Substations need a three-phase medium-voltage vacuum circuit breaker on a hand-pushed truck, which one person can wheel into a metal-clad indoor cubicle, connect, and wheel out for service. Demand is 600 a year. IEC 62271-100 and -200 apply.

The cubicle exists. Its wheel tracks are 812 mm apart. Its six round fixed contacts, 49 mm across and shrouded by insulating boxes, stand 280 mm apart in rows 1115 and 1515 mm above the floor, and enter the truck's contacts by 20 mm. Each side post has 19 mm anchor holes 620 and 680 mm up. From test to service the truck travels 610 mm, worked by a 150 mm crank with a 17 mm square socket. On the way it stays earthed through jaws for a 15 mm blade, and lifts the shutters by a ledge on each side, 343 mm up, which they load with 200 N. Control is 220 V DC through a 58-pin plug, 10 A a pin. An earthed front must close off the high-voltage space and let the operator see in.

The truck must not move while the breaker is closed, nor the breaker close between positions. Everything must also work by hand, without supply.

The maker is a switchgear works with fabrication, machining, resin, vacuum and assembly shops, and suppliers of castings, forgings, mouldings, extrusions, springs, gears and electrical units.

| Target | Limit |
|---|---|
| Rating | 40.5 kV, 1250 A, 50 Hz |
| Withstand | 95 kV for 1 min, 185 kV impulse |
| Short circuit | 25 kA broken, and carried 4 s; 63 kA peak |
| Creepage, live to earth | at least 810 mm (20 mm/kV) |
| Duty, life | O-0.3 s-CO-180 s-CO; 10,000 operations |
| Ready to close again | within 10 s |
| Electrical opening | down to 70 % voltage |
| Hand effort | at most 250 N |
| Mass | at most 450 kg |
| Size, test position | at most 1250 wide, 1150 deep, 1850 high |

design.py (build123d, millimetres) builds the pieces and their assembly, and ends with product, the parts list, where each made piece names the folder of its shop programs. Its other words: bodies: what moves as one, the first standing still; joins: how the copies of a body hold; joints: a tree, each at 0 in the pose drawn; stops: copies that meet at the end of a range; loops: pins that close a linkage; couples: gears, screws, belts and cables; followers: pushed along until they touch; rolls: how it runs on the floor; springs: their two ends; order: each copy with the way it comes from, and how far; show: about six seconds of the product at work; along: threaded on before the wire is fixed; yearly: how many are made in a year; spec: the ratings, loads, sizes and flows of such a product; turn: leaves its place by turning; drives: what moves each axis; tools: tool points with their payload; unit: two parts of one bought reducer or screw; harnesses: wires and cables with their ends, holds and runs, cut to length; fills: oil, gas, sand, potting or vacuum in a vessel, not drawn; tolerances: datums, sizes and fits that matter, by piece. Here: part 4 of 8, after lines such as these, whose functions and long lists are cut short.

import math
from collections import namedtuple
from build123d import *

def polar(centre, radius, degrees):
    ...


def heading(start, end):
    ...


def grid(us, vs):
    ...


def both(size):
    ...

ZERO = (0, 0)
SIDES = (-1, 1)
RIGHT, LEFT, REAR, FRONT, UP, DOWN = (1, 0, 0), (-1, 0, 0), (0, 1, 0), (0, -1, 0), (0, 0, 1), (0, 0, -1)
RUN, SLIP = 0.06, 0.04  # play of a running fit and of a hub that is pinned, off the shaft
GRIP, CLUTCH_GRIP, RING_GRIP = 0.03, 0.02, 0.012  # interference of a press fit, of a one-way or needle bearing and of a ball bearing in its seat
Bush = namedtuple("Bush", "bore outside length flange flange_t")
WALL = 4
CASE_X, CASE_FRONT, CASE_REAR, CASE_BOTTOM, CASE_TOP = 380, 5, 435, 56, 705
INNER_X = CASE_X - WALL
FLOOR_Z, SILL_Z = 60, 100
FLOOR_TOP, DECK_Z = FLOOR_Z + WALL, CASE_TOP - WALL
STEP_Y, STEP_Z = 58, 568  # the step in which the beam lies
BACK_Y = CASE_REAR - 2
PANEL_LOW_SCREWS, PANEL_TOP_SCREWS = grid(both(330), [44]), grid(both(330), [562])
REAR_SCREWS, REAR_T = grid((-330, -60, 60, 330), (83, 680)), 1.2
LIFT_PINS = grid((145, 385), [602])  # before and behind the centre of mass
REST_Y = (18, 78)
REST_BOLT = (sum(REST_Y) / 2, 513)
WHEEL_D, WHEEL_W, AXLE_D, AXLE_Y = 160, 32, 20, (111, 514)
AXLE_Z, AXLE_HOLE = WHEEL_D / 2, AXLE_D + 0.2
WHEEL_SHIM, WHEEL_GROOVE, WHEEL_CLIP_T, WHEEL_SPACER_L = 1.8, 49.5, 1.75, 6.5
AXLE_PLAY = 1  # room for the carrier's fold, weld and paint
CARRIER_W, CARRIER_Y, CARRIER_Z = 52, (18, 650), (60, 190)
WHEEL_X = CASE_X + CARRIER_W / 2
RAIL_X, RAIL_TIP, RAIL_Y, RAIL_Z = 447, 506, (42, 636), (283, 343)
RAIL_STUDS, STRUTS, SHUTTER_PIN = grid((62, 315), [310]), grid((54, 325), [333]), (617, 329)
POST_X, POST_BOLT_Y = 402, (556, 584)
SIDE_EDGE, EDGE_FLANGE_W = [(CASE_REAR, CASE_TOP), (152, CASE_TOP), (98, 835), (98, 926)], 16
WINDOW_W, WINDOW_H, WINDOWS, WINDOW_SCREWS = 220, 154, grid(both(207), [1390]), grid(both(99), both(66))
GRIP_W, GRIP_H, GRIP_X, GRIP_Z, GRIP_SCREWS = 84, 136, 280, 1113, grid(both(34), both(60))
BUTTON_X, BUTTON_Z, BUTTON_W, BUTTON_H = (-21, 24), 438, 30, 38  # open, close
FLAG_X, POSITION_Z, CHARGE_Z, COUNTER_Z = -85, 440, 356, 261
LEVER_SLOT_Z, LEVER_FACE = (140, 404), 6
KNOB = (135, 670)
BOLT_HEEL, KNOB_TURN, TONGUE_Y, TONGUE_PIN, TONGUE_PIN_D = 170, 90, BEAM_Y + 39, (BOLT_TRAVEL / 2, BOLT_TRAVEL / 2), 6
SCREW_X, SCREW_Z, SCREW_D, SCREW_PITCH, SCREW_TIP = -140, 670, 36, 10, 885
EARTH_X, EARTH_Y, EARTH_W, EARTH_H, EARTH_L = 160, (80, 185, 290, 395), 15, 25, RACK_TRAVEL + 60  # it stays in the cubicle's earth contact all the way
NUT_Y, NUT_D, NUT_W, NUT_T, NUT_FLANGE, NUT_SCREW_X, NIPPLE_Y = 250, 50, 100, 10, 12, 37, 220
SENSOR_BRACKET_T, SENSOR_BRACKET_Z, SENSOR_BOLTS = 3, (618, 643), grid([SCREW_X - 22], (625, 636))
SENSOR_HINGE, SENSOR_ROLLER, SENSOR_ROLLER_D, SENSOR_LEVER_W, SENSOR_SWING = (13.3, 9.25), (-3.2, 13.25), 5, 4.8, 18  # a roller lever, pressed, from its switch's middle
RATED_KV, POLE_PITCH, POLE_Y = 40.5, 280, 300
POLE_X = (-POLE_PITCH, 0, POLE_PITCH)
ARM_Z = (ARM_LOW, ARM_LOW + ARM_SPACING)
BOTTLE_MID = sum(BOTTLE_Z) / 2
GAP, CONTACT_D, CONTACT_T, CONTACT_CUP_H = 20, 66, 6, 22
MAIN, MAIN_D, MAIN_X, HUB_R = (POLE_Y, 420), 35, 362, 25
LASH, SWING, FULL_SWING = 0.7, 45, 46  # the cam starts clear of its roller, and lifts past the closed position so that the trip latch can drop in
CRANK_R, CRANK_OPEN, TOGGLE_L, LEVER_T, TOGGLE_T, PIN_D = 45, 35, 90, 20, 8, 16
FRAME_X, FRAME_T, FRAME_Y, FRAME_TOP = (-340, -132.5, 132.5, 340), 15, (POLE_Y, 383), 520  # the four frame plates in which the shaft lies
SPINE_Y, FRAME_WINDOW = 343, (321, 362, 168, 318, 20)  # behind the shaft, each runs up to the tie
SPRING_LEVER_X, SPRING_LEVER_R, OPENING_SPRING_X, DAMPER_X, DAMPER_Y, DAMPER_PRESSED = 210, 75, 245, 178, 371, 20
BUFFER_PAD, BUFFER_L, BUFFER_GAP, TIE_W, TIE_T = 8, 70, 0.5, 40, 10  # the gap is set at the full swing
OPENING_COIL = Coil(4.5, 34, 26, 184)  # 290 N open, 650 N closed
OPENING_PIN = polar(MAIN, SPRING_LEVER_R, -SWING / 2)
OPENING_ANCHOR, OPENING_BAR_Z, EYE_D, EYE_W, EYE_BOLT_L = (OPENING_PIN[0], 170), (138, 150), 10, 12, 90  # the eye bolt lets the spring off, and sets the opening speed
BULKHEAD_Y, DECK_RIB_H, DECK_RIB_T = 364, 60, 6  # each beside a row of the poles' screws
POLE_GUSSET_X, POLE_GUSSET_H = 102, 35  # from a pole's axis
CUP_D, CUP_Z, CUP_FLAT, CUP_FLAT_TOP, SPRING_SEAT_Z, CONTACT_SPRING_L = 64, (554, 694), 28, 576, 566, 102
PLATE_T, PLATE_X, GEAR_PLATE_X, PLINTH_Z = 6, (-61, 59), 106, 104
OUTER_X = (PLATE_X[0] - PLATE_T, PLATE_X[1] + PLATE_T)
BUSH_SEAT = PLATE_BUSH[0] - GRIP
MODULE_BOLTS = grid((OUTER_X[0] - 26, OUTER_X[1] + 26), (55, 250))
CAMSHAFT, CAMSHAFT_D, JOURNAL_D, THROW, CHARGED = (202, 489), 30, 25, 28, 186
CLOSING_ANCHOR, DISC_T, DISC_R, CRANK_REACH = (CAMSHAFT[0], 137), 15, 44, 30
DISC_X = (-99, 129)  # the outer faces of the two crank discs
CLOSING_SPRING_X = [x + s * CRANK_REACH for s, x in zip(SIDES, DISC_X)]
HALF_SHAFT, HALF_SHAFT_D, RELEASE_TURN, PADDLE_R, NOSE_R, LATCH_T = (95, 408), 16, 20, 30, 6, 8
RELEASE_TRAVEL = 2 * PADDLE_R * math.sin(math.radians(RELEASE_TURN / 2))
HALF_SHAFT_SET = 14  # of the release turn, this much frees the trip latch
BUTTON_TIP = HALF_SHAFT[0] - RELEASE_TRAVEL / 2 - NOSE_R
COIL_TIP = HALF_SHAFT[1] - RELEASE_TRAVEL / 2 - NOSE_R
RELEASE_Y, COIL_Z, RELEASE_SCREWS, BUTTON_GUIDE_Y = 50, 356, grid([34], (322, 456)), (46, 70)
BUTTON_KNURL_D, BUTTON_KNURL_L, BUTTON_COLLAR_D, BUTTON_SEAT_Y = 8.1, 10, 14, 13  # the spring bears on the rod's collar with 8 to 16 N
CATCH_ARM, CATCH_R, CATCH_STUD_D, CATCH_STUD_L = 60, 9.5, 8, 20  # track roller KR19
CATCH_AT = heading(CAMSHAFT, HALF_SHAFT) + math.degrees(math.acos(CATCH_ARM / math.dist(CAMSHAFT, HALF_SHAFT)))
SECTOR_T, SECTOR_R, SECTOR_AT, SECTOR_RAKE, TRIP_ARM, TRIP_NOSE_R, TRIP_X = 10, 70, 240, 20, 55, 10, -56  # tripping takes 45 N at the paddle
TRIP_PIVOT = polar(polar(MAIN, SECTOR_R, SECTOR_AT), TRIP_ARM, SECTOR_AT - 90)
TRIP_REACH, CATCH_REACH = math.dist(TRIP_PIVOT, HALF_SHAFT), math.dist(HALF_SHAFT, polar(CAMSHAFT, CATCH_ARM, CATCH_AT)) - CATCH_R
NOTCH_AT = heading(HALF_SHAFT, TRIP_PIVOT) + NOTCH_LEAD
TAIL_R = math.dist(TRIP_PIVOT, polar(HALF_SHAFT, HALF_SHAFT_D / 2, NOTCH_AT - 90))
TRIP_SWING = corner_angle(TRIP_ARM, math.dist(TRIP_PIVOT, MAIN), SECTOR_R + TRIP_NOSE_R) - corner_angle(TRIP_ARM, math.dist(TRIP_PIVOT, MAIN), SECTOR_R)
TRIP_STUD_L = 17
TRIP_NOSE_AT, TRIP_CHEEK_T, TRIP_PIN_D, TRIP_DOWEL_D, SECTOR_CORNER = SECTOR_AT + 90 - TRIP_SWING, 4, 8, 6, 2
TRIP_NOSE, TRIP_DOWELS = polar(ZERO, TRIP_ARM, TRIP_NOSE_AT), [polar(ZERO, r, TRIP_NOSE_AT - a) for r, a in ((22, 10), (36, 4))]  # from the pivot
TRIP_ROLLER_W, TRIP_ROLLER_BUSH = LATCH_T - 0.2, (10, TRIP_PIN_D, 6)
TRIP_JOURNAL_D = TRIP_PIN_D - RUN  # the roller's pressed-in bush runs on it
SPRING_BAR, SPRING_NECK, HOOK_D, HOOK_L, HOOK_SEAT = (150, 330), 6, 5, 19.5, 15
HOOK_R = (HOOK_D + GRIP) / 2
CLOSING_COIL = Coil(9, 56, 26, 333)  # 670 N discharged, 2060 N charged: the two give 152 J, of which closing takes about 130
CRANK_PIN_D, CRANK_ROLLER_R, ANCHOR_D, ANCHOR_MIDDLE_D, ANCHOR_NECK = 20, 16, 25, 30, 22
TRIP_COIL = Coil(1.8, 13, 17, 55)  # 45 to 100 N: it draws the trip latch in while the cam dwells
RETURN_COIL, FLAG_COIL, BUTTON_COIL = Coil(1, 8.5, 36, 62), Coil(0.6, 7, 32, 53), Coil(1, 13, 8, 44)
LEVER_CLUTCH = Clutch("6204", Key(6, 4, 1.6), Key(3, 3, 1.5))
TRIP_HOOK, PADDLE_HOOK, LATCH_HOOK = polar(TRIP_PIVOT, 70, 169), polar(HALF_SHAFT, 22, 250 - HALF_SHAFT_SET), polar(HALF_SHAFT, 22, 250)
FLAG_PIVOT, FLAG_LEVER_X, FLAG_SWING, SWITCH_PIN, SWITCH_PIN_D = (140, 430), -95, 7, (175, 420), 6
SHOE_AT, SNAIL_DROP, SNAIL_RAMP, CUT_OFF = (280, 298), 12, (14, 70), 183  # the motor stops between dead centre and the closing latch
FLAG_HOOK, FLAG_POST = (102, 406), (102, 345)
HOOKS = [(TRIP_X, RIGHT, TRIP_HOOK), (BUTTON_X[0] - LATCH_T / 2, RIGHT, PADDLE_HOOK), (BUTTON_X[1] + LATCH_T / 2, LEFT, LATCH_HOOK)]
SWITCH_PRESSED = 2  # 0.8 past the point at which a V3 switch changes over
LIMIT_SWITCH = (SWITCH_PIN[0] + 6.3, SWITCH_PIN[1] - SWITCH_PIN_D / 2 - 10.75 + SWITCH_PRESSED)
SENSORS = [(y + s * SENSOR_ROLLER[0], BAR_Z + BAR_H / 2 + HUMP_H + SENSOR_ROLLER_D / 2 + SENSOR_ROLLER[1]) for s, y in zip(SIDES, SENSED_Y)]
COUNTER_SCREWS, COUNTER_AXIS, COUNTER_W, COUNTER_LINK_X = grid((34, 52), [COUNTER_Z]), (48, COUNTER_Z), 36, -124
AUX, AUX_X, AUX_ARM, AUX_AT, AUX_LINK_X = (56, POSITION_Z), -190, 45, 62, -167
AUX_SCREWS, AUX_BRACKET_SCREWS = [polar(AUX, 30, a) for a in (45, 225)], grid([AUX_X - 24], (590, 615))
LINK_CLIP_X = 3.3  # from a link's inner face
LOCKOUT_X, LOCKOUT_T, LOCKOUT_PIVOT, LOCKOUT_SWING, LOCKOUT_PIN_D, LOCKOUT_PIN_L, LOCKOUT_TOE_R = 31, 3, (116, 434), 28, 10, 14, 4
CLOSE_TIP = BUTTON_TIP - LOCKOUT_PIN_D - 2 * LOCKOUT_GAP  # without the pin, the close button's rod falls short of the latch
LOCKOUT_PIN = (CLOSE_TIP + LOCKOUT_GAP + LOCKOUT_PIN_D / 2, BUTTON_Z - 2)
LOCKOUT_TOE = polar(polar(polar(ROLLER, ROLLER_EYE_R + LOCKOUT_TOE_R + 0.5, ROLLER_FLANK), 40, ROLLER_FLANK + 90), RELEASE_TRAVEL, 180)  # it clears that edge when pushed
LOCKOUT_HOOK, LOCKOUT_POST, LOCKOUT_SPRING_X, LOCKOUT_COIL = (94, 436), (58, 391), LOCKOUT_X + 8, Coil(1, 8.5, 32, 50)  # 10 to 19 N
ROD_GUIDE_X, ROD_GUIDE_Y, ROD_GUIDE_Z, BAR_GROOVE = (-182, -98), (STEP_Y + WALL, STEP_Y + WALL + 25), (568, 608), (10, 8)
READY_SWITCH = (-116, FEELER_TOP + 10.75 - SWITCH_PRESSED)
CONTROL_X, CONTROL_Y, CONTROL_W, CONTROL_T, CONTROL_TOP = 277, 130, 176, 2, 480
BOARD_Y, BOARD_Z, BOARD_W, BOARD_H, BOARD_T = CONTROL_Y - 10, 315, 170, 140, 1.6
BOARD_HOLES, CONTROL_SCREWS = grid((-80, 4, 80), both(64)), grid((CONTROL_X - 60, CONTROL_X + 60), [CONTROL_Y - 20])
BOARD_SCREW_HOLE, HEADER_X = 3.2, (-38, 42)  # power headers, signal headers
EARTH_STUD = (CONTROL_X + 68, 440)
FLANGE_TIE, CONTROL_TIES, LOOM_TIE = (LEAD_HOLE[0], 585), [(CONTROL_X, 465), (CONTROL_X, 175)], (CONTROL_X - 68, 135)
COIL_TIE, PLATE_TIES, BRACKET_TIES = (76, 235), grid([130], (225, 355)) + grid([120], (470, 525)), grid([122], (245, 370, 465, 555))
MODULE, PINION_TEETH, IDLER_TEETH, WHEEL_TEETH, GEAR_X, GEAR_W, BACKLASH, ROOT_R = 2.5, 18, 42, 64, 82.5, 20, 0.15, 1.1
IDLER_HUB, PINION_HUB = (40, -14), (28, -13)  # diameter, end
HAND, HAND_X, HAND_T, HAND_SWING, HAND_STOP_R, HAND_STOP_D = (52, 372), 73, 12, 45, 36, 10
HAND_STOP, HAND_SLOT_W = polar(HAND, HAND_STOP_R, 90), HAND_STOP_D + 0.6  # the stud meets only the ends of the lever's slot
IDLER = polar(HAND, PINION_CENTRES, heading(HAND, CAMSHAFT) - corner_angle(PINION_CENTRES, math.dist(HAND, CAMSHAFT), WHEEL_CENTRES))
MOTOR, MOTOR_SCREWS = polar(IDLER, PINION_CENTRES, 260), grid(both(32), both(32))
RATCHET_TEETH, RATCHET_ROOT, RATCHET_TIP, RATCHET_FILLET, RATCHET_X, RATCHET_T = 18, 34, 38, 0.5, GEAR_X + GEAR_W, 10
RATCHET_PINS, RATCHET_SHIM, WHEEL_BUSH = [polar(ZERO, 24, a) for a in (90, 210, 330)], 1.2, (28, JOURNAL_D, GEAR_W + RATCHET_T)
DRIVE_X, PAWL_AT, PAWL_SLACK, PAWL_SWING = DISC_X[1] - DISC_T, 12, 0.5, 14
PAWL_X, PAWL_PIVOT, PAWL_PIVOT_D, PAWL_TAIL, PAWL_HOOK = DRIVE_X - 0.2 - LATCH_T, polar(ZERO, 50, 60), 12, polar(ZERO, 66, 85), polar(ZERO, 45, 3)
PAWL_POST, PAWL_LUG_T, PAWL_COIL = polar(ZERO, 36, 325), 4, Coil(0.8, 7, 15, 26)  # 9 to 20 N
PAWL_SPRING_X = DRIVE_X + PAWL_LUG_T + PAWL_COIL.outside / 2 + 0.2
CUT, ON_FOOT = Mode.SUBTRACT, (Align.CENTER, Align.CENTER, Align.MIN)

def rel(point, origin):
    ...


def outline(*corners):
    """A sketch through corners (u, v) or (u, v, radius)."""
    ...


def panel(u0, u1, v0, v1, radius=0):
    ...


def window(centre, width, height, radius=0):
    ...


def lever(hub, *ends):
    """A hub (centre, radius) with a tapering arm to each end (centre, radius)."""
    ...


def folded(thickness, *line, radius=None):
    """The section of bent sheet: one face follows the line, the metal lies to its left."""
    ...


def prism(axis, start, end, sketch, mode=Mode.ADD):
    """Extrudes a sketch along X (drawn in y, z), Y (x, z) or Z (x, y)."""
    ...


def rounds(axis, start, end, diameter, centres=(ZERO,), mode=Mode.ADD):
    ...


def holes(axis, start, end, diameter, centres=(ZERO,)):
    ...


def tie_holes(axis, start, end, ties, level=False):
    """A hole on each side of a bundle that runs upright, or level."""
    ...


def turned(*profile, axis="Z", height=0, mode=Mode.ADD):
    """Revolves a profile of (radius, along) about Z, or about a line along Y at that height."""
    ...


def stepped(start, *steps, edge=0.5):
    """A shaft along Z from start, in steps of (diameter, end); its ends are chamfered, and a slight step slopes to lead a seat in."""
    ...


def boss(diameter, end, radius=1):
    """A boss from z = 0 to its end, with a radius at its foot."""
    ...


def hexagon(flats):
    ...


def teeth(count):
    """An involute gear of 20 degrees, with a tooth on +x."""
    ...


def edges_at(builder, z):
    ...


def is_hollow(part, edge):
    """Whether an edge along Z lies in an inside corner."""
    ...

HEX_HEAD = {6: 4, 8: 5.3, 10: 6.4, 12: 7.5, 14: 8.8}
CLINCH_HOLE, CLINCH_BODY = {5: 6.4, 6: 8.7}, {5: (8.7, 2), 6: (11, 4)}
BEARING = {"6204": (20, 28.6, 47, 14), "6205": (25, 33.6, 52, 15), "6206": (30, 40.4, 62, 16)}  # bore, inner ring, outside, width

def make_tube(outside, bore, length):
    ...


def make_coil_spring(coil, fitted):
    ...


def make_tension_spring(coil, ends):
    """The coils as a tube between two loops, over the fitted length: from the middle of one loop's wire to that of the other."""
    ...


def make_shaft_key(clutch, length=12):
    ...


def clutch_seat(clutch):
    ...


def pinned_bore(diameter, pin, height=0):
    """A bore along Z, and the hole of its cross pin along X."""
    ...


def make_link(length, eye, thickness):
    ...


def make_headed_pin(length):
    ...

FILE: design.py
def make_ratchet():
    faces = [PAWL_AT + PAWL_SLACK + 360 * k / RATCHET_TEETH for k in range(RATCHET_TEETH)]
    tooth = ((RATCHET_ROOT, -5), (RATCHET_ROOT, 0, RATCHET_FILLET), (RATCHET_TIP, 0), (RATCHET_TIP, 2))
    with BuildPart() as ratchet:
        prism("Z", 0, RATCHET_T, outline(*[(*polar(ZERO, radius, face + a), *corner) for face in faces for radius, a, *corner in tooth]))
        holes("Z", 0, RATCHET_T, WHEEL_BUSH[0] - GRIP)
        holes("Z", 0, RATCHET_T, 8, RATCHET_PINS)
    return ratchet.part


def make_drive_pawl():
    """A hook that the ratchet draws along. Past dead centre its tail meets the lifter, and motor and hand lever run free."""
    with BuildPart() as pawl:
        prism("Z", 0, LATCH_T, outline((*polar(ZERO, RATCHET_ROOT, PAWL_AT), RATCHET_FILLET + 0.3), polar(ZERO, RATCHET_ROOT, PAWL_AT - 3), (*polar(ZERO, 41, -7), 3), (*polar(ZERO, 52, -6), 6),
                                       (*polar(ZERO, 56, 25), 30), polar(ZERO, 60, 58), polar(ZERO, 42, 58), (*polar(ZERO, 42, 36), 20), (*polar(ZERO, RATCHET_TIP + 2, PAWL_AT), 1.5)))
        prism("Z", 0, LATCH_T, lever((PAWL_PIVOT, 11.5), (PAWL_TAIL, 4)))
        fillet([edge for edge in pawl.edges().filter_by(Axis.Z) if is_hollow(pawl.part, edge)], 2)
        holes("Z", 0, LATCH_T, PAWL_PIVOT_D + 2, [PAWL_PIVOT])
        holes("Z", 0, LATCH_T, HOOK_D, [PAWL_HOOK])
    return pawl.part


def make_pawl_pivot():
    head = -LATCH_T - 0.3
    with BuildPart() as pin:
        stepped(head - 2, (18, head), (PAWL_PIVOT_D + 2 - RUN, 0), (PAWL_PIVOT_D + GRIP, DISC_T))
    return pin.part


def make_pawl_spring():
    return make_tension_spring(PAWL_COIL, PAWL_SPRING)


def make_idler_gear():
    with BuildPart() as gear:
        prism("Z", 0, GEAR_W, teeth(IDLER_TEETH))
        boss(*IDLER_HUB)
        holes("Z", IDLER_HUB[1], GEAR_W, IDLER_BUSH.outside - GRIP)
    return gear.part


def make_idler_axle():
    with BuildPart() as axle:
        stepped(PLATE_X[1], (14 - 0.02, OUTER_X[1]), (20 - RUN, GEAR_PLATE_X), (14 - 0.02, GEAR_PLATE_X + PLATE_T))
    return axle.part


def make_motor_pinion():
    with BuildPart() as pinion:
        prism("Z", 0, GEAR_W, teeth(PINION_TEETH))
        boss(*PINION_HUB)
        pinned_bore(14, 5, -7)
    return pinion.part


def make_hand_pinion():
    with BuildPart() as pinion:
        stepped(PLATE_X[1], (16 - RUN, OUTER_X[1] + 0.2), (20 + GRIP, HAND_X + 7), (26, GEAR_PLATE_X - 0.2), (16 - RUN, GEAR_PLATE_X + PLATE_T))
        prism("Z", GEAR_X, GEAR_X + GEAR_W, teeth(PINION_TEETH))
        fillet([edge for z in (GEAR_X, GEAR_X + GEAR_W) for edge in edges_at(pinion, z) if edge.is_closed], 1)
        with Locations((0, 0, HAND_X - 7)):
            add(make_shaft_key(LEVER_CLUTCH), mode=CUT)
    return pinion.part


def make_hand_lever():
    face, tip, faces = LEVER_FACE - HAND[0], 156 - HAND[1], both(HAND_T / 2)
    inset = math.degrees((HAND_SLOT_W - HAND_STOP_D - GRIP) / 2 / HAND_STOP_R)
    with BuildPart() as arm:
        rounds("Z", *faces, 99)
        prism("Z", *faces, outline(ZERO, polar(ZERO, 90, 68), polar(ZERO, 90, 115), polar(ZERO, 90, 158)), Mode.INTERSECT)
        rounds("Z", *faces, 62)
        prism("Z", *faces, outline((0, 19), (face, 19), (face, tip, 2), (face + 6, tip, 2), (face + 8, tip + 18), (face + 15, tip + 26), (face + 15, -45), (0, -20)))
        clutch_seat(LEVER_CLUTCH)
        with BuildSketch():
            SlotArc(Edge.make_three_point_arc(*[polar(ZERO, HAND_STOP_R, 90 + a) for a in (inset, HAND_SWING / 2, HAND_SWING - inset)]), HAND_SLOT_W)
        extrude(amount=HAND_T, both=True, mode=CUT)
    return arm.part


def make_hand_lever_stop():
    """Held at both ends, in the mechanism plate and the gear plate."""
    with BuildPart() as stud:
        stepped(PLATE_X[1], (HAND_STOP_D + GRIP, HAND_X + HAND_T / 2 + 0.3), (14, GEAR_PLATE_X - 0.2), (HAND_STOP_D - SLIP, GEAR_PLATE_X + PLATE_T))
    return stud.part


MOTOR_TABS = {"+": (-31, -155, 30), "-": (-31, -155, 42)}  # the tips of the push-on terminals
COIL_TABS = {"A1": (-12, 10.5, -33), "A2": (12, 10.5, -33)}
AUX_DECKS = range(-15, -130, -12)
AUX_CLAMPS = {f"{2 * k + n}{end}": (29, y, z) for k, z in enumerate(AUX_DECKS) for n, end, y in ((1, 3, 15), (1, 4, 5), (2, 1, -5), (2, 2, -15))}


def make_gear_motor():
    with BuildPart() as motor:
        prism("Z", 0, 55, window(ZERO, 80, 80, 8))
        rounds("Z", -3, 0, 53.9)
        rounds("Y", -165, -40, 62, [(8, 36)])
        holes("Z", -3, 30, 14.1)
        holes("Z", 0, 55, 6.6, MOTOR_SCREWS)
        for _, y, z in MOTOR_TABS.values():
            prism("X", MOTOR_TABS["+"][0], -20, window((y, z), 6.3, 0.8))
    return motor.part


def make_motor_shaft():
    face = GEAR_PLATE_X + PLATE_T
    with BuildPart() as shaft:
        stepped(GEAR_X - 13 - face, (13.98, 29.9))
        holes("X", *both(7), 5, [(0, GEAR_X - 7 - face)])
    return shaft.part


HALF_SHAFT_CLIP_X = (PLATE_X[0] + 0.2, BUTTON_X[1] - LATCH_T / 2 - 1.5, BUTTON_X[1] + LATCH_T / 2 + 0.2, PLATE_X[1] - 1.5)
PADDLE_PIN = Rot(0, 0, 130) * Rot(0, 90, 0)  # between two of the paddle's arms


def make_half_shaft():
    d = HALF_SHAFT_D - RUN
    with BuildPart() as shaft:
        stepped(OUTER_X[0], *[step for x in HALF_SHAFT_CLIP_X for step in ((d, x), (12, x + 1.35))], (d, OUTER_X[1]))
        prism("Z", TRIP_X - 1, TRIP_X + LATCH_T + 1, outline(*[polar(ZERO, d, NOTCH_AT + a) for a in (-90, 0, 90)]), CUT)
        with Locations(Pos(0, 0, BUTTON_X[0]) * PADDLE_PIN):
            Cylinder(1.5, 2 * d, mode=CUT)
    return shaft.part


def release_arms(turn, hook):
    """The arms that button, coil and return spring work on."""
    upright, faces = 90 + RELEASE_TURN / 2 + turn, both(LATCH_T / 2)
    prism("Z", *faces, lever((ZERO, 5), (polar(ZERO, PADDLE_R, upright), 4), (polar(ZERO, PADDLE_R, upright + 90), 4), (rel(hook, HALF_SHAFT), 6)))
    rounds("Z", *faces, 2 * NOSE_R, [polar(ZERO, PADDLE_R, upright + a) for a in (0, 90)])
    rounds("Z", *faces, 28)
    holes("Z", *faces, HOOK_D, [rel(hook, HALF_SHAFT)])

def make_trip_paddle():
    with BuildPart() as paddle:
        release_arms(-HALF_SHAFT_SET, PADDLE_HOOK)
        holes("Z", *both(LATCH_T), HALF_SHAFT_D)
        with Locations(PADDLE_PIN):
            Cylinder(1.5, 30, mode=CUT)
    return paddle.part


def make_closing_latch():
    way, reach = heading(HALF_SHAFT, polar(CAMSHAFT, CATCH_ARM, CATCH_AT)), CATCH_REACH
    with BuildPart() as latch:
        prism("Z", *both(LATCH_T / 2), outline(polar(ZERO, 10, way + 90), polar(ZERO, 10, way - 90), polar(ZERO, reach + 2, way - 3), polar(ZERO, reach + 2, way + 5)))
        rounds("Z", *both(LATCH_T), 2 * reach, mode=Mode.INTERSECT)
        release_arms(0, LATCH_HOOK)
        fillet([edge for edge in latch.edges().filter_by(Axis.Z) if is_hollow(latch.part, edge)], 2)
        holes("Z", *both(LATCH_T), BUSH_SEAT)
    return latch.part


def make_trip_latch():
    """Its roller rides on the sector's rim and drops behind it; the half-shaft then turns over its tail.
    Roller and pivot run in lined bushes, and the sector would throw it out up to a friction of 0.5 in both."""
    reach = TRIP_REACH
    edge = heading(TRIP_PIVOT, HALF_SHAFT) + math.degrees(math.asin((HALF_SHAFT_D / 2 + 0.3) / reach)) - TRIP_SWING
    with BuildPart() as latch:
        prism("Z", 0, LATCH_T, outline(polar(ZERO, 12, edge - 90), polar(ZERO, reach - 20, edge), polar(ZERO, reach + 5, edge), polar(ZERO, reach + 5, edge + 14),
                                       polar(ZERO, reach - 14, edge + 14), polar(ZERO, reach - 30, edge + 11), polar(ZERO, 14, edge + 90)))
        rounds("Z", 0, LATCH_T, 2 * TAIL_R, mode=Mode.INTERSECT)
        prism("Z", 0, LATCH_T, lever((ZERO, 16), (TRIP_DOWELS[1], 8)))
        holes("Z", 0, LATCH_T, BUSH_SEAT)
        holes("Z", 0, LATCH_T, TRIP_DOWEL_D, TRIP_DOWELS)
        holes("Z", 0, LATCH_T, HOOK_D, [rel(TRIP_HOOK, TRIP_PIVOT)])
    return latch.part


def make_trip_cheek():
    with BuildPart() as cheek:
        prism("Z", 0, TRIP_CHEEK_T, lever((TRIP_NOSE, TRIP_NOSE_R - 1.5), (TRIP_DOWELS[0], 7)))
        holes("Z", 0, TRIP_CHEEK_T, TRIP_JOURNAL_D - GRIP, [TRIP_NOSE])
        holes("Z", 0, TRIP_CHEEK_T, TRIP_DOWEL_D - GRIP, TRIP_DOWELS)
    return cheek.part


def make_trip_roller():
    with BuildPart() as roller:
        add(make_tube(2 * TRIP_NOSE_R, TRIP_ROLLER_BUSH[0] - GRIP, TRIP_ROLLER_W))
        chamfer(roller.edges().filter_by(GeomType.CIRCLE), 0.3)
    return roller.part


def make_trip_roller_pin():
    with BuildPart() as pin:
        stepped(0, (TRIP_JOURNAL_D, LATCH_T + 2 * TRIP_CHEEK_T))
    return pin.part


def make_trip_pivot():
    clip = TRIP_X + LATCH_T + 0.2
    with BuildPart() as stud:
        stepped(OUTER_X[0] - TRIP_STUD_L, (12, PLATE_X[0]), (26, TRIP_X - 0.1), (PIN_D - RUN, clip), (12, clip + 1.35), (PIN_D - RUN, clip + 4))
    return stud.part


def make_trip_latch_spring():
    return make_tension_spring(TRIP_COIL, RETURN_SPRINGS[0])


def make_half_shaft_spring():
    return make_tension_spring(RETURN_COIL, RETURN_SPRINGS[1])


def make_closing_latch_spring():
    return make_tension_spring(RETURN_COIL, RETURN_SPRINGS[2])


def make_release_bracket():
    left, right = PLATE_X
    with BuildPart() as bracket:
        prism("Z", 308, 470, folded(WALL, (right, 24), (right, RELEASE_Y), (left, RELEASE_Y), (left, 24)))
        holes("X", left, right, CLINCH_HOLE[6], RELEASE_SCREWS)
        holes("Y", RELEASE_Y - WALL, RELEASE_Y, 14, grid(BUTTON_X, [BUTTON_Z]))
        holes("Y", RELEASE_Y - WALL, RELEASE_Y, 4.5, grid(BUTTON_X, (COIL_Z - 14, COIL_Z + 14)))
    return bracket.part


def make_button_guide():
    with BuildPart() as guide:
        stepped(BUTTON_GUIDE_Y[0], (14 + GRIP, RELEASE_Y), (18, BUTTON_GUIDE_Y[1]))
        holes("Z", *BUTTON_GUIDE_Y, 8)
    return guide.part


def make_button_rod(tip=BUTTON_TIP):
    clip = BUTTON_GUIDE_Y[1]
    with BuildPart() as rod:
        stepped(0, (BUTTON_KNURL_D, BUTTON_KNURL_L), (BUTTON_COLLAR_D, BUTTON_SEAT_Y), (10, BUTTON_GUIDE_Y[0] - RELEASE_TRAVEL), (8 - RUN, clip), (6, clip + 0.8), (8 - RUN, tip))
    return rod.part


def make_close_button_rod():
    return make_button_rod(CLOSE_TIP)


def make_lockout_lever():
    """Its pin passes the close button's push to the closing latch. The closing main shaft lifts the pin out of line;
    it drops back only when the breaker is open and the button has been let go."""
    pin, toe, hook, foot = (rel(point, LOCKOUT_PIVOT) for point in (LOCKOUT_PIN, LOCKOUT_TOE, LOCKOUT_HOOK, polar(HALF_SHAFT, HALF_SHAFT_D / 2, 90)))
    with BuildPart() as arm:
        prism("Z", 0, LOCKOUT_T, lever((ZERO, 9.5), (pin, 8), (toe, LOCKOUT_TOE_R)))
        prism("Z", 0, LOCKOUT_T, panel(foot[0] - RELEASE_TRAVEL - 4, foot[0] + 4, foot[1], 0, 2))  # rests on the half shaft
        with BuildSketch():
            with Locations((-RELEASE_TRAVEL / 2, 0)):
                SlotCenterToCenter(RELEASE_TRAVEL, 8.2)
        extrude(amount=LOCKOUT_T, mode=CUT)
        holes("Z", 0, LOCKOUT_T, LOCKOUT_PIN_D - GRIP, [pin])
        holes("Z", 0, LOCKOUT_T, HOOK_D, [hook])
    return arm.part


def make_lockout_hook():
    return make_headed_pin(LOCKOUT_SPRING_X - LOCKOUT_X + 4.5)


def make_lockout_post():
    seat = OUTER_X[1] - LOCKOUT_SPRING_X
    with BuildPart() as post:
        stepped(0, (2 * HOOK_R, PLATE_T), (8, seat - 4.5), (2 * HOOK_R, seat + 4.5), (8, seat + 6))
    return post.part


def make_lockout_spring():
    return make_tension_spring(LOCKOUT_COIL, LOCKOUT_SPRING)


def make_button_spring():
    return make_coil_spring(BUTTON_COIL, BUTTON_GUIDE_Y[0] - BUTTON_SEAT_Y)


def make_button():
    hollow = 11.5
    with BuildPart() as button:
        extrude(window(ZERO, BUTTON_W, BUTTON_H, 3), 14, taper=1)
        fillet(button.edges().group_by(Axis.Z)[-1], 1.5)
        extrude(window(ZERO, BUTTON_W - 5, BUTTON_H - 5, 1.5), hollow, taper=1, mode=CUT)
        Cone(5.4, 5.6, hollow, align=ON_FOOT)
        fillet(edges_at(button, hollow), 0.6)
        holes("Z", 0, 11, 8)
    return button.part


def make_coil():
    with BuildPart() as coil:
        prism("Y", *both(15.5), window(ZERO, 36, 50, 2))
        prism("X", *both(18), panel(-10.5, 16, -22, 22), CUT)
        rounds("Z", -22, 22, 29)
        holes("Z", -25, 18, 14.1)
        holes("Z", 18, 25, 5.1)
        holes("Y", -15.5, -10.5, 4, grid([0], both(14)))
        for x, y, tip in COIL_TABS.values():
            prism("Z", -26, -25, window((x, y), 4, 8))
            prism("Z", tip, -26, window((x, y), 0.5, 4.8))
    return coil.part


def make_coil_plunger():
    with BuildPart() as plunger:
        stepped(-42, (14, 18 - RELEASE_TRAVEL), (5, 25), (9, COIL_TIP - COIL_Z))
    return plunger.part


def make_flag_pivot():
    clip = FLAG_LEVER_X - 0.2
    with BuildPart() as stud:
        stepped(clip - 3, (8 - RUN, clip - 0.8), (6, clip), (8 - RUN, FLAG_LEVER_X + 3.1), (14, OUTER_X[0]), (8 + GRIP, PLATE_X[0]))
    return stud.part


def make_charge_flag():
    """Its shoe rides on the crank disc and bridges the cross pin's hole; its pin presses the motor's switches, its tab shows in the window."""
    disc, pin, (toe, heel) = rel(CAMSHAFT, FLAG_PIVOT), rel(SWITCH_PIN, FLAG_PIVOT), SHOE_AT
    knee = polar(disc, DISC_R + 20, (toe + heel) / 2 - 1)
    face, height = rel((13, CHARGE_Z + 7), FLAG_PIVOT)
    with BuildPart() as flag:
        prism("Z", 0, 3, lever((ZERO, 11), ((face + 22, height), 7), (pin, 8)))
        prism("Z", 0, 3, lever((pin, 8), (knee, 7)))
        prism("Z", 0, 3, outline(polar(disc, DISC_R - 1, toe), polar(knee, 6, toe - 90), polar(knee, 6, heel + 90), (*polar(disc, DISC_R - 0.2, heel), 3)))
        holes("Z", 0, 3, 2 * DISC_R, [disc])
        prism("Y", height - 20, height + 20, folded(3, (face, 24), (face, 0), (face + 24, 0)))
        holes("Z", 0, 3, 8)
        holes("Z", 0, 3, SWITCH_PIN_D - GRIP, [pin])
        holes("Z", 0, 3, HOOK_D, [rel(FLAG_HOOK, FLAG_PIVOT)])
    return flag.part


def make_flag_spring():
    return make_tension_spring(FLAG_COIL, FLAG_SPRING)


def make_counter():
    with BuildPart() as counter:
        prism("Z", -COUNTER_W, 0, panel(11, 62, COUNTER_Z - 14, COUNTER_Z + 14, 2))
        prism("X", 11, 12, window((COUNTER_Z, -COUNTER_W / 2), 10, 22), CUT)
        holes("Z", -8, 0, 4, COUNTER_SCREWS)
        holes("Z", -COUNTER_W, -COUNTER_W / 2, 6.1, [COUNTER_AXIS])
    return counter.part


def make_counter_arm():
    end, face = polar(ZERO, AUX_ARM, -SWING / 2), COUNTER_LINK_X - 0.5 - OUTER_X[0]
    with BuildPart() as arm:
        rounds("Z", face, -COUNTER_W / 2 - 0.1, 6)
        prism("Z", face - 4, face, lever((ZERO, 7), (end, 7)))
        holes("Z", face - 4, face, 8, [end])
    return arm.part


def make_counter_link():
    """Works the counter from the position flag's spindle, once at each closing."""
    return make_link(math.dist(*COUNTER_LINK), 10, 3)


def make_switch_bracket():
    wall = STEP_Y + WALL
    with BuildPart() as bracket:
        prism("Z", 575, 630, folded(WALL, (AUX_X - 38, wall), (AUX_X + WALL, wall), (AUX_X + WALL, 115)))
        prism("X", AUX_X, AUX_X + WALL, outline((74, 575), (74, 520), (24, 480), (24, 406, 6), (104, 406, 10), (104, 230, 6), (140, 230, 6), (140, 575, 6)))
        tie_holes("X", AUX_X, AUX_X + WALL, BRACKET_TIES)
        holes("X", AUX_X, AUX_X + WALL, 14, [AUX])
        holes("X", AUX_X, AUX_X + WALL, 5.5, AUX_SCREWS)
        holes("Y", wall, wall + WALL, CLINCH_HOLE[6], AUX_BRACKET_SCREWS)
    return bracket.part


def make_auxiliary_switch():
    with BuildPart() as switch:
        prism("Z", -10, 0, window(ZERO, 56, 56, 5))
        rounds("Z", -130, -10, 44)
        for z in AUX_DECKS:
            prism("Z", z - 5, z + 5, window(ZERO, 58, 40, 2))
        holes("X", 21, 29, 3.5, [clamp[1:] for clamp in AUX_CLAMPS.values()])
        holes("Z", -30, 0, 10.1)
        holes("Z", -9, 0, 5, [rel(p, AUX) for p in AUX_SCREWS])
    return switch.part


SWITCH_LEVER_X, POSITION_FLAG_X = AUX_LINK_X - 5.5, FLAG_X - 19
COUNTER_LEVER_X, COUNTER_LEVER_TURN = COUNTER_LINK_X - 5.5, -SWING / 2 - AUX_AT
COUNTER_LEVER_PIN = Pos(0, 0, COUNTER_LEVER_X - AUX_X) * Rot(0, 0, COUNTER_LEVER_TURN) * Rot(0, 90, 0)


def make_switch_spindle():
    end = POSITION_FLAG_X - AUX_X
    with BuildPart() as spindle:
        stepped(-29.9, (9.98, end + 2))
        holes("X", *both(5), 3, grid([0], (SWITCH_LEVER_X - AUX_X, end - 5)))
        with Locations(COUNTER_LEVER_PIN):
            Cylinder(1.5, 10, mode=CUT)
    return spindle.part


def make_switch_lever():
    end = polar(ZERO, AUX_ARM, AUX_AT)
    with BuildPart() as arm:
        prism("Z", *both(5), lever((ZERO, 10), (end, 8)))
        holes("Z", *both(5), 8, [end])
        pinned_bore(10, 3)
    return arm.part


def make_switch_link():
    return make_link(math.dist(*SWITCH_LINK), 10, 3)


def make_link_pin():
    """Pressed into its lever on the bench; the link slips over it, behind a clip."""
    with BuildPart() as pin:
        stepped(-10.5, (8 + GRIP, -0.5), (10 - RUN, LINK_CLIP_X), (8, LINK_CLIP_X + 1.1), (10 - RUN, LINK_CLIP_X + 3))
    return pin.part


def plain_position_flag():
    fan = outline(polar(ZERO, 2, 340), polar(ZERO, 80, 160 - SWING), polar(ZERO, 80, 160), polar(ZERO, 80, 200))
    with BuildPart() as flag:
        turned((0, 0), (44, 0), (43.6, 34), (41.9, 34), (41.5, 2.5, 1), (0, 2.5))
        extrude(fan, 34, taper=1, mode=Mode.INTERSECT)
        turned((5, -10), (7.3, -10), (7.5, 0, 0.8), (9.5, 0), (9.45, 2.5), (5, 2.5))
        holes("Z", 0, 3, 10)
    return flag.part


def make_position_flag():
    with BuildPart() as flag:
        add(plain_position_flag())
        holes("X", *both(10), 3, [(0, -5)])
    return flag.part


def make_control_plate():
    """Stands on its foot and on the ends of its two folded edges."""
    left, right, t = CONTROL_X - CONTROL_W / 2, CONTROL_X + CONTROL_W / 2, CONTROL_T
    faces, knee = (CONTROL_Y, CONTROL_Y + t), FLOOR_TOP + 3 * t
    with BuildPart() as plate:
        prism("X", left + 3 * t, right - 3 * t, folded(t, (CONTROL_Y - 35, FLOOR_TOP), (faces[1], FLOOR_TOP), (faces[1], knee)))
        prism("Z", knee, CONTROL_TOP, folded(t, (left, CONTROL_Y + 24), (left, CONTROL_Y), (right, CONTROL_Y), (right, CONTROL_Y + 24)))
        for x in (left, right - t):
            prism("X", x, x + t, panel(CONTROL_Y + 10, CONTROL_Y + 24, FLOOR_TOP, knee))
        holes("Z", FLOOR_TOP, FLOOR_TOP + t, 6.6, CONTROL_SCREWS)
        holes("Y", *faces, 4.2, BOARD_POSTS)
        holes("Y", *faces, 5, [EARTH_STUD])
        tie_holes("Y", *faces, CONTROL_TIES)
        tie_holes("Y", *faces, [LOOM_TIE], level=True)
    return plate.part


def make_control_board():
    with BuildPart() as board:
        prism("Z", 0, BOARD_T, window(ZERO, BOARD_W, BOARD_H))
        holes("Z", 0, BOARD_T, BOARD_SCREW_HOLE, BOARD_HOLES)
    return board.part


# ---------------------------------------------------------------- catalogue units

SCREW_BUSH, IDLER_BUSH = Bush(25, 32, 20, 39, 3.5), Bush(20, 26, 15, 32, 3)


def make_bush(size):
    with BuildPart() as bush:
        rounds("Z", size.flange_t - size.length, 0, size.outside)
        rounds("Z", 0, size.flange_t, size.flange)
        holes("Z", *both(size.length), size.bore)
        rims = bush.edges().filter_by(GeomType.CIRCLE).group_by(Axis.Z)
        chamfer(rims[0] + rims[-1], 0.6)
    return bush.part


CONTACT_SPRING_D, CONTACT_SPRING_BORE, CONTACT_SPRING_COILS = 48, 26.2, 9


def make_contact_spring():
    """The gaps between its coils are drawn as grooves."""
    pitch = CONTACT_SPRING_L / CONTACT_SPRING_COILS
    with BuildPart() as spring:
        add(make_tube(CONTACT_SPRING_D, CONTACT_SPRING_BORE, CONTACT_SPRING_L))
        with BuildSketch(Plane.XZ):
            with Locations(*[(CONTACT_SPRING_D / 2, pitch * k) for k in range(1, CONTACT_SPRING_COILS)]):
                Rectangle(0.3 * (CONTACT_SPRING_D - CONTACT_SPRING_BORE), 0.35 * pitch)
        revolve(axis=Axis.Z, mode=CUT)
    return spring.part


ABSORBER_D = 25  # body thread
ABSORBER_PITCH = 1.5  # its pitch
ABSORBER_L = 110  # body length
ABSORBER_STROKE = 25  # stroke
ABSORBER_ROD = 8  # rod diameter
ABSORBER_CAP = 19  # button diameter
ABSORBER_CH = 9  # button height


def make_absorber_body():
    high = (Align.CENTER, Align.CENTER, Align.MAX)
    with BuildPart() as body:
        Cylinder(ABSORBER_D / 2 - ABSORBER_PITCH, ABSORBER_L, align=high)
        with Locations((0, 0, -3)):
            Cylinder(ABSORBER_D / 2, ABSORBER_L - 3 - 0.4 * ABSORBER_D, align=high)
        with Locations((0, 0.37 * ABSORBER_D + 5, 0.3 * ABSORBER_D - ABSORBER_L), (0, -0.37 * ABSORBER_D - 5, 0.3 * ABSORBER_D - ABSORBER_L)):
            Box(ABSORBER_D, 10, ABSORBER_D, align=high, mode=CUT)  # spanner flats
        Cylinder(ABSORBER_ROD / 2 + 0.1, ABSORBER_STROKE + 2 * ABSORBER_ROD + 2, align=high, mode=CUT)
    return body.part


def make_absorber_rod():
    with BuildPart() as rod:
        with Locations((0, 0, -2 * ABSORBER_ROD)):
            Cylinder(ABSORBER_ROD / 2, ABSORBER_STROKE + 3 + 2 * ABSORBER_ROD, align=ON_FOOT)
        with Locations((0, 0, ABSORBER_STROKE + 3)):
            Cylinder(ABSORBER_CAP / 2, ABSORBER_CH, align=ON_FOOT)
        chamfer(rod.edges().group_by(Axis.Z)[-1], 0.3 * ABSORBER_CH)
    return rod.part


def make_grease_nipple():
    """DIN 71412 A, M6: the coupler grips its bead of 6.5."""
    with BuildPart() as nipple:
        turned((0, -5.5), (2.4, -5.5), (3, -4.9), (3, 3), (2.45, 4.4), (2.45, 5.8), (3.25, 6.8), (3.25, 7.9), (1.6, 10.5), (0, 10.5))
        prism("Z", 0, 3, Rot(0, 0, 30) * hexagon(7))
        holes("Z", -5.5, 3, 2.5)
        holes("Z", 10, 10.5, 2)
        with Locations((0, 0, 9.6)):
            Sphere(0.9)  # the ball that closes it
    return nipple.part


MICROSWITCH_L = 27.8  # body length
MICROSWITCH_H = 15.9  # body height
MICROSWITCH_T = 10.3  # body thickness
MICROSWITCH_HOLE = 3.1  # mounting holes
MICROSWITCH_HX = 22.2  # holes' distance along the body
MICROSWITCH_HY = 10.3  # holes' distance across the body
MICROSWITCH_PLUNGER = 6.3  # plunger's place along the body, from its middle
MICROSWITCH_FREE = 10.75  # plunger's top above the body's middle, free
MICROSWITCH_TAB = 4.8  # width of the push-on terminals
MICROSWITCH_TAB_T = 0.5  # terminals' thickness
SWITCH_TABS = {name: (tip, y, MICROSWITCH_T / 2) for name, tip, y in (("COM", 10, -11), ("NO", 21.5, -1.5), ("NC", 21.5, 4.5))}
SENSOR_TABS = {name: (21.5, y, MICROSWITCH_T / 2) for name, y in (("COM", -5.5), ("NO", 0), ("NC", 5.5))}
BAR_GUIDE_FACE = SCREW_X - MICROSWITCH_T / 2 - SENSOR_BRACKET_T


TAB_FACES = [MICROSWITCH_T / 2 + half for half in both(MICROSWITCH_TAB / 2)]
LEVER_FACES = [MICROSWITCH_T / 2 + half for half in both(SENSOR_LEVER_W / 2)]


def microswitch_case(tabs):
    mid = MICROSWITCH_T / 2
    with BuildPart() as body:
        with Locations((0, 0, mid)):
            Box(MICROSWITCH_L, MICROSWITCH_H, MICROSWITCH_T)
        fillet(body.edges().filter_by(Axis.Z), 1)
        with Locations((0, 0, MICROSWITCH_T)):
            Box(14, 8, 0.5, mode=CUT)  # the sunk field for the ratings
        with Locations(Location((MICROSWITCH_PLUNGER, MICROSWITCH_H / 2, mid), (90, 0, 0))):
            Cylinder(1.7, 12, mode=CUT)
        for tip, y, _ in tabs.values():
            prism("Z", *TAB_FACES, window((tip - 5, y), 10, MICROSWITCH_TAB_T))
            holes("Y", y - 1, y + 1, 1.6, [(tip - 3, mid)])
        with Locations(*[(s * MICROSWITCH_HX / 2, -s * MICROSWITCH_HY / 2, mid) for s in (-1, 1)]):
            Cylinder(MICROSWITCH_HOLE / 2, MICROSWITCH_T, mode=CUT)
    return body.part


def make_microswitch_body():
    case, (tip, y, _) = microswitch_case(SWITCH_TABS), SWITCH_TABS["COM"]
    with BuildPart() as body:
        add(case)
        prism("Z", *TAB_FACES, panel(tip - 10, tip - 10 + MICROSWITCH_TAB_T, y, -MICROSWITCH_H / 2))
    return body.part


def make_position_switch():
    case, (near, far) = microswitch_case(SENSOR_TABS), LEVER_FACES
    with BuildPart() as body:
        add(case)
        for ear in ((near - 1.6, near - 0.1), (far + 0.1, far + 1.6)):
            prism("Z", *ear, window(SENSOR_HINGE, 4.4, 4.4, 1))
        holes("Z", 0, MICROSWITCH_T, 1.6, [SENSOR_HINGE])
    return body.part


def make_position_switch_lever():
    under, (near, far) = MICROSWITCH_FREE - SWITCH_PRESSED, LEVER_FACES
    with BuildPart() as arm:
        prism("Z", near, far, folded(0.5, SENSOR_ROLLER, (MICROSWITCH_PLUNGER - 1.5, under), (SENSOR_HINGE[0], under)))
        rounds("Z", near, far, SENSOR_ROLLER_D, [SENSOR_ROLLER])
        rounds("Z", near - 1.6, far + 1.6, 1.5, [SENSOR_HINGE])
    return arm.part


def make_microswitch_plunger():
    with BuildPart() as plunger:
        with Locations(Location((MICROSWITCH_PLUNGER, MICROSWITCH_FREE, MICROSWITCH_T / 2), (90, 0, 0))):
            Cylinder(1.6, 6, align=ON_FOOT)
        fillet(plunger.edges().group_by(Axis.Y)[-1], 1)
    return plunger.part


# ---------------------------------------------------------------- places

def on(x, y, z, way=UP, turn=0):
    """The piece's z points that way; its x stays along x, or along y if z lies across the truck."""
    return Location(Plane((x, y, z), x_dir=REAR if way[0] else RIGHT, z_dir=way)) * Rot(0, 0, turn)


def across(x, point=ZERO, way=RIGHT, turn=0):
    return on(x, *point, way, turn)


def facing(y, point=ZERO, way=FRONT, turn=0):
    return on(point[0], y, point[1], way, turn)


def outward(side):
    return (side, 0, 0)


def in_poles(*places):
    return [Pos(x, POLE_Y, 0) * place for x in POLE_X for place in places or [HOME]]


def on_arms(y, *places):
    return [on(x, y, z, REAR) * place for x in POLE_X for z in ARM_Z for place in places or [HOME]]


def on_cranks(reach):
    return [across(x + s * reach, CLOSING_PIN, outward(s)) for s, x in zip(SIDES, DISC_X)]


def hooked(coil, x, start, end, start_r, end_r):
    """The two ends of a spring whose loops lie round two pins."""
    way = heading(start, end)
    return (x, *polar(start, -start_r - coil.wire / 2, way)), (x, *polar(end, end_r + coil.wire / 2, way))


def stretched(ends):
    return Location(Plane(ends[0], x_dir=RIGHT, z_dir=Vector(ends[1]) - Vector(ends[0]))) * Rot(0, 0, 90)


def meshed(centre, count, turn, other, other_count):
    """The turn at which the other gear's teeth lie in this one's gaps."""
    way = heading(centre, other)
    return way + 180 + (way - turn) * count / other_count + 180 / other_count


HOME = Location()
IDLER_TURN = meshed(CAMSHAFT, WHEEL_TEETH, 0, IDLER, IDLER_TEETH)
MOTOR_TURN, HAND_TURN = (meshed(IDLER, IDLER_TEETH, IDLER_TURN, centre, PINION_TEETH) for centre in (MOTOR, HAND))
MOTOR_X = GEAR_PLATE_X + PLATE_T
CLOSING_PIN = polar(CAMSHAFT, THROW, 270)
CLOSING_SPRINGS = [hooked(CLOSING_COIL, x, CLOSING_ANCHOR, CLOSING_PIN, ANCHOR_NECK / 2, CRANK_ROLLER_R) for x in CLOSING_SPRING_X]
OPENING_SPRINGS = [hooked(OPENING_COIL, x, OPENING_ANCHOR, OPENING_PIN, 1.5 - EYE_D / 2, PIN_D / 2) for x in both(OPENING_SPRING_X)]
RETURN_SPRINGS = [hooked(coil, x + way[0] * HOOK_SEAT, SPRING_BAR, hook, SPRING_NECK / 2, HOOK_R) for coil, (x, way, hook) in zip((TRIP_COIL, RETURN_COIL, RETURN_COIL), HOOKS)]
FLAG_SPRING = hooked(FLAG_COIL, FLAG_LEVER_X + HOOK_SEAT, FLAG_POST, FLAG_HOOK, HOOK_R, HOOK_R)
ON_CAMSHAFT = across(0, CAMSHAFT)
ON_TRIP_LATCH = across(TRIP_X, TRIP_PIVOT)
PAWL_SPRING = [(x, CAMSHAFT[0] + y, CAMSHAFT[1] + z) for x, y, z in hooked(PAWL_COIL, PAWL_SPRING_X, PAWL_HOOK, PAWL_POST, HOOK_R, HOOK_R)]
LOCKOUT_SPRING = hooked(LOCKOUT_COIL, LOCKOUT_SPRING_X, LOCKOUT_POST, LOCKOUT_HOOK, HOOK_R, HOOK_R)
DAMPER_Z = OPENING_PIN[1] - PIN_D / 2 - 37 + DAMPER_PRESSED
BUFFER_Z = polar(MAIN, SPRING_LEVER_R, FULL_SWING - SWING / 2)[1] + PIN_D / 2 + BUFFER_GAP + BUFFER_PAD + HEX_HEAD[12]
WHEELS = [(s, y) for s in SIDES for y in AXLE_Y]
WHEEL_BEARINGS = [across(s * WHEEL_X + x, (y, AXLE_Z)) for s, y in WHEELS for x in (-WHEEL_SHIM / 2 - BEARING["6204"][3], WHEEL_SHIM / 2)]
CAMSHAFT_BEARINGS = [across(x, CAMSHAFT, outward(s)) for s, x in zip(SIDES, OUTER_X)]
POSITION_SWITCHES = [across(SCREW_X - s * MICROSWITCH_T / 2, p, outward(s), 90 + 90 * s) for s, p in zip(SIDES, SENSORS)]
SENSOR_HINGES = [switch * Pos(*SENSOR_HINGE, MICROSWITCH_T / 2) for switch in POSITION_SWITCHES]
MOTOR_SWITCHES = [across(OUTER_X[0] - k * MICROSWITCH_T, LIMIT_SWITCH, LEFT, 180) for k in (0, 1)]  # one stops the motor, one frees the closing coil
INTERLOCK_SWITCH = facing(ROD_GUIDE_Y[1], READY_SWITCH, REAR)
CONTACT_BACKS = in_poles(on(0, 0, BOTTLE_MID - GAP / 2 - CONTACT_T, DOWN), on(0, 0, BOTTLE_MID + GAP / 2 + CONTACT_T))
SLIDE_DRIVE = (KNOB[0] + TONGUE_PIN[0], KNOB[1] + TONGUE_PIN[1])
SWITCH_LINK = [polar(centre, AUX_ARM, AUX_AT) for centre in (MAIN, AUX)]
COUNTER_LINK = [polar(centre, AUX_ARM, -SWING / 2) for centre in (AUX, COUNTER_AXIS)]
LINK_PINS = [across(x, p) for x, link in ((AUX_LINK_X, SWITCH_LINK), (COUNTER_LINK_X, COUNTER_LINK)) for p in link]
GRIPS = [facing(0, (s * GRIP_X, GRIP_Z), turn=90 + 90 * s) for s in SIDES]
WINDOW_HOLES = [(x + u, z + v) for x, z in WINDOWS for u, v in WINDOW_SCREWS]
GRIP_HOLES = [(x + u, GRIP_Z + v) for x in both(GRIP_X) for u, v in GRIP_SCREWS]
BOARD_POSTS = [(CONTROL_X + u, BOARD_Z + v) for u, v in BOARD_HOLES]

PLACES = {
    # case and running gear
    "Floor": [HOME],
    "Floor nut": [*[on(*p, FLOOR_TOP) for p in PANEL_LOW_SCREWS], *[on(*p, FLOOR_Z, DOWN) for p in CONTROL_SCREWS], *[facing(BACK_Y - WALL, p) for p in REAR_SCREWS[::2]]],
    "Left side plate": [HOME],
    "Right side plate": [HOME],
    "Edge flange": [on(x, 0, 0) for x in both(CASE_X + EDGE_FLANGE_W / 2)],
    "Top plate": [HOME],
    "Top plate nut": [*[facing(STEP_Y + WALL, p, REAR) for p in PANEL_TOP_SCREWS], *[facing(BACK_Y - WALL, p) for p in REAR_SCREWS[1::2]]],
    "Edge bar": [on(x, 0, 0) for x in both(INNER_X - 4)],
    "Frame plate": [on(x, 0, 0) for x in FRAME_X],
    "Post tie": [on(0, SPINE_Y, FRAME_TOP)],

    "Bulkhead": [facing(BULKHEAD_Y + WALL)],
    "Left deck rib": [on(0, NUT_Y - NUT_T, DECK_Z)],
    "Right deck rib": [on(0, NUT_Y - NUT_T, DECK_Z)],
    "Deck gusset": [on(SCREW_X + x, 0, DECK_Z) for x in both((NUT_W + WALL) / 2)],
    "Pole gusset": [across(s * x, (0, DECK_Z)) for s in SIDES for x in (POLE_GUSSET_X, POLE_PITCH - POLE_GUSSET_X)],
    "Stop ledge": [on(-DAMPER_X, DAMPER_Y, 0)],
    "Damper ledge": [on(DAMPER_X, DAMPER_Y, 0)],
    "Opening anchor": [on(0, OPENING_ANCHOR[0], sum(OPENING_BAR_Z) / 2, UP, turn) for turn in (180, 0)],
    "Plinth": [HOME],
    "Plinth nut": [on(*p, PLINTH_Z - PLATE_T, DOWN) for p in MODULE_BOLTS],
    "Nut bracket": [facing(NUT_Y, (SCREW_X, 0))],
    "Lifting pin": [across(s * CASE_X, p, outward(s)) for s in SIDES for p in LIFT_PINS],
    "Carrier cheek": [on(x, 0, 0) for x in (-CASE_X - WALL, CASE_X)],
    "Left wheel carrier": [HOME],
    "Right wheel carrier": [HOME],
    "Left rail bracket": [HOME],
    "Right rail bracket": [HOME],
    "Rail strut": [across(s * CASE_X, p, outward(s)) for s in SIDES for p in STRUTS],
    "Left shutter rail": [HOME],
    "Right shutter rail": [HOME],
    "Shutter pin": [across(s * (POST_X - 17), SHUTTER_PIN, outward(s)) for s in SIDES],
    "Rail post": [on(x, 0, 0) for x in both(POST_X)],
    "Rail stud": [across(s * RAIL_X, p, outward(-s)) for s in SIDES for p in RAIL_STUDS],
    "Rail nut": [across(s * (RAIL_X - 2 * WALL), p, outward(-s)) for s in SIDES for p in RAIL_STUDS],
    "Rail post bolt": [on(x, y, CARRIER_Z[1] + WALL) for x, y in grid(both(POST_X), POST_BOLT_Y)],
    "Rail post nut": [on(x, y, CARRIER_Z[1] - WALL, DOWN) for x, y in grid(both(POST_X), POST_BOLT_Y)],
    "Wheel": [across(s * WHEEL_X, (y, AXLE_Z)) for s, y in WHEELS],
    "Wheel circlip": [across(s * WHEEL_X - WHEEL_CLIP_T / 2, (y, AXLE_Z)) for s, y in WHEELS],
    "Wheel shim": [across(s * WHEEL_X - WHEEL_SHIM / 2, (y, AXLE_Z)) for s, y in WHEELS],
    "Wheel bearing outer ring": WHEEL_BEARINGS,
    "Wheel bearing inner ring": WHEEL_BEARINGS,
    "Wheel spacer": [across(s * WHEEL_X + k * (WHEEL_SHIM / 2 + BEARING["6204"][3]), (y, AXLE_Z), outward(k)) for s, y in WHEELS for k in SIDES],
    "Axle": [across(s * (CASE_X + CARRIER_W), (y, AXLE_Z), outward(-s)) for s, y in WHEELS],
    "Axle circlip": [across(s * (CASE_X - AXLE_PLAY - 0.05), (y, AXLE_Z), outward(-s)) for s, y in WHEELS],
    "Beam rest": [on(s * CASE_X, sum(REST_Y) / 2, 0, turn=90 - 90 * s) for s in SIDES],
    "Beam rest bolt": [across(s * (CASE_X + WALL), REST_BOLT, outward(s)) for s in SIDES],
    "Beam rest nut": [across(s * INNER_X, REST_BOLT, outward(-s)) for s in SIDES],
    "Earth bar": [across(EARTH_X, (0, FLOOR_Z), turn=-90)],
    "Earth bar washer": [on(EARTH_X, y, FLOOR_TOP) for y in EARTH_Y],
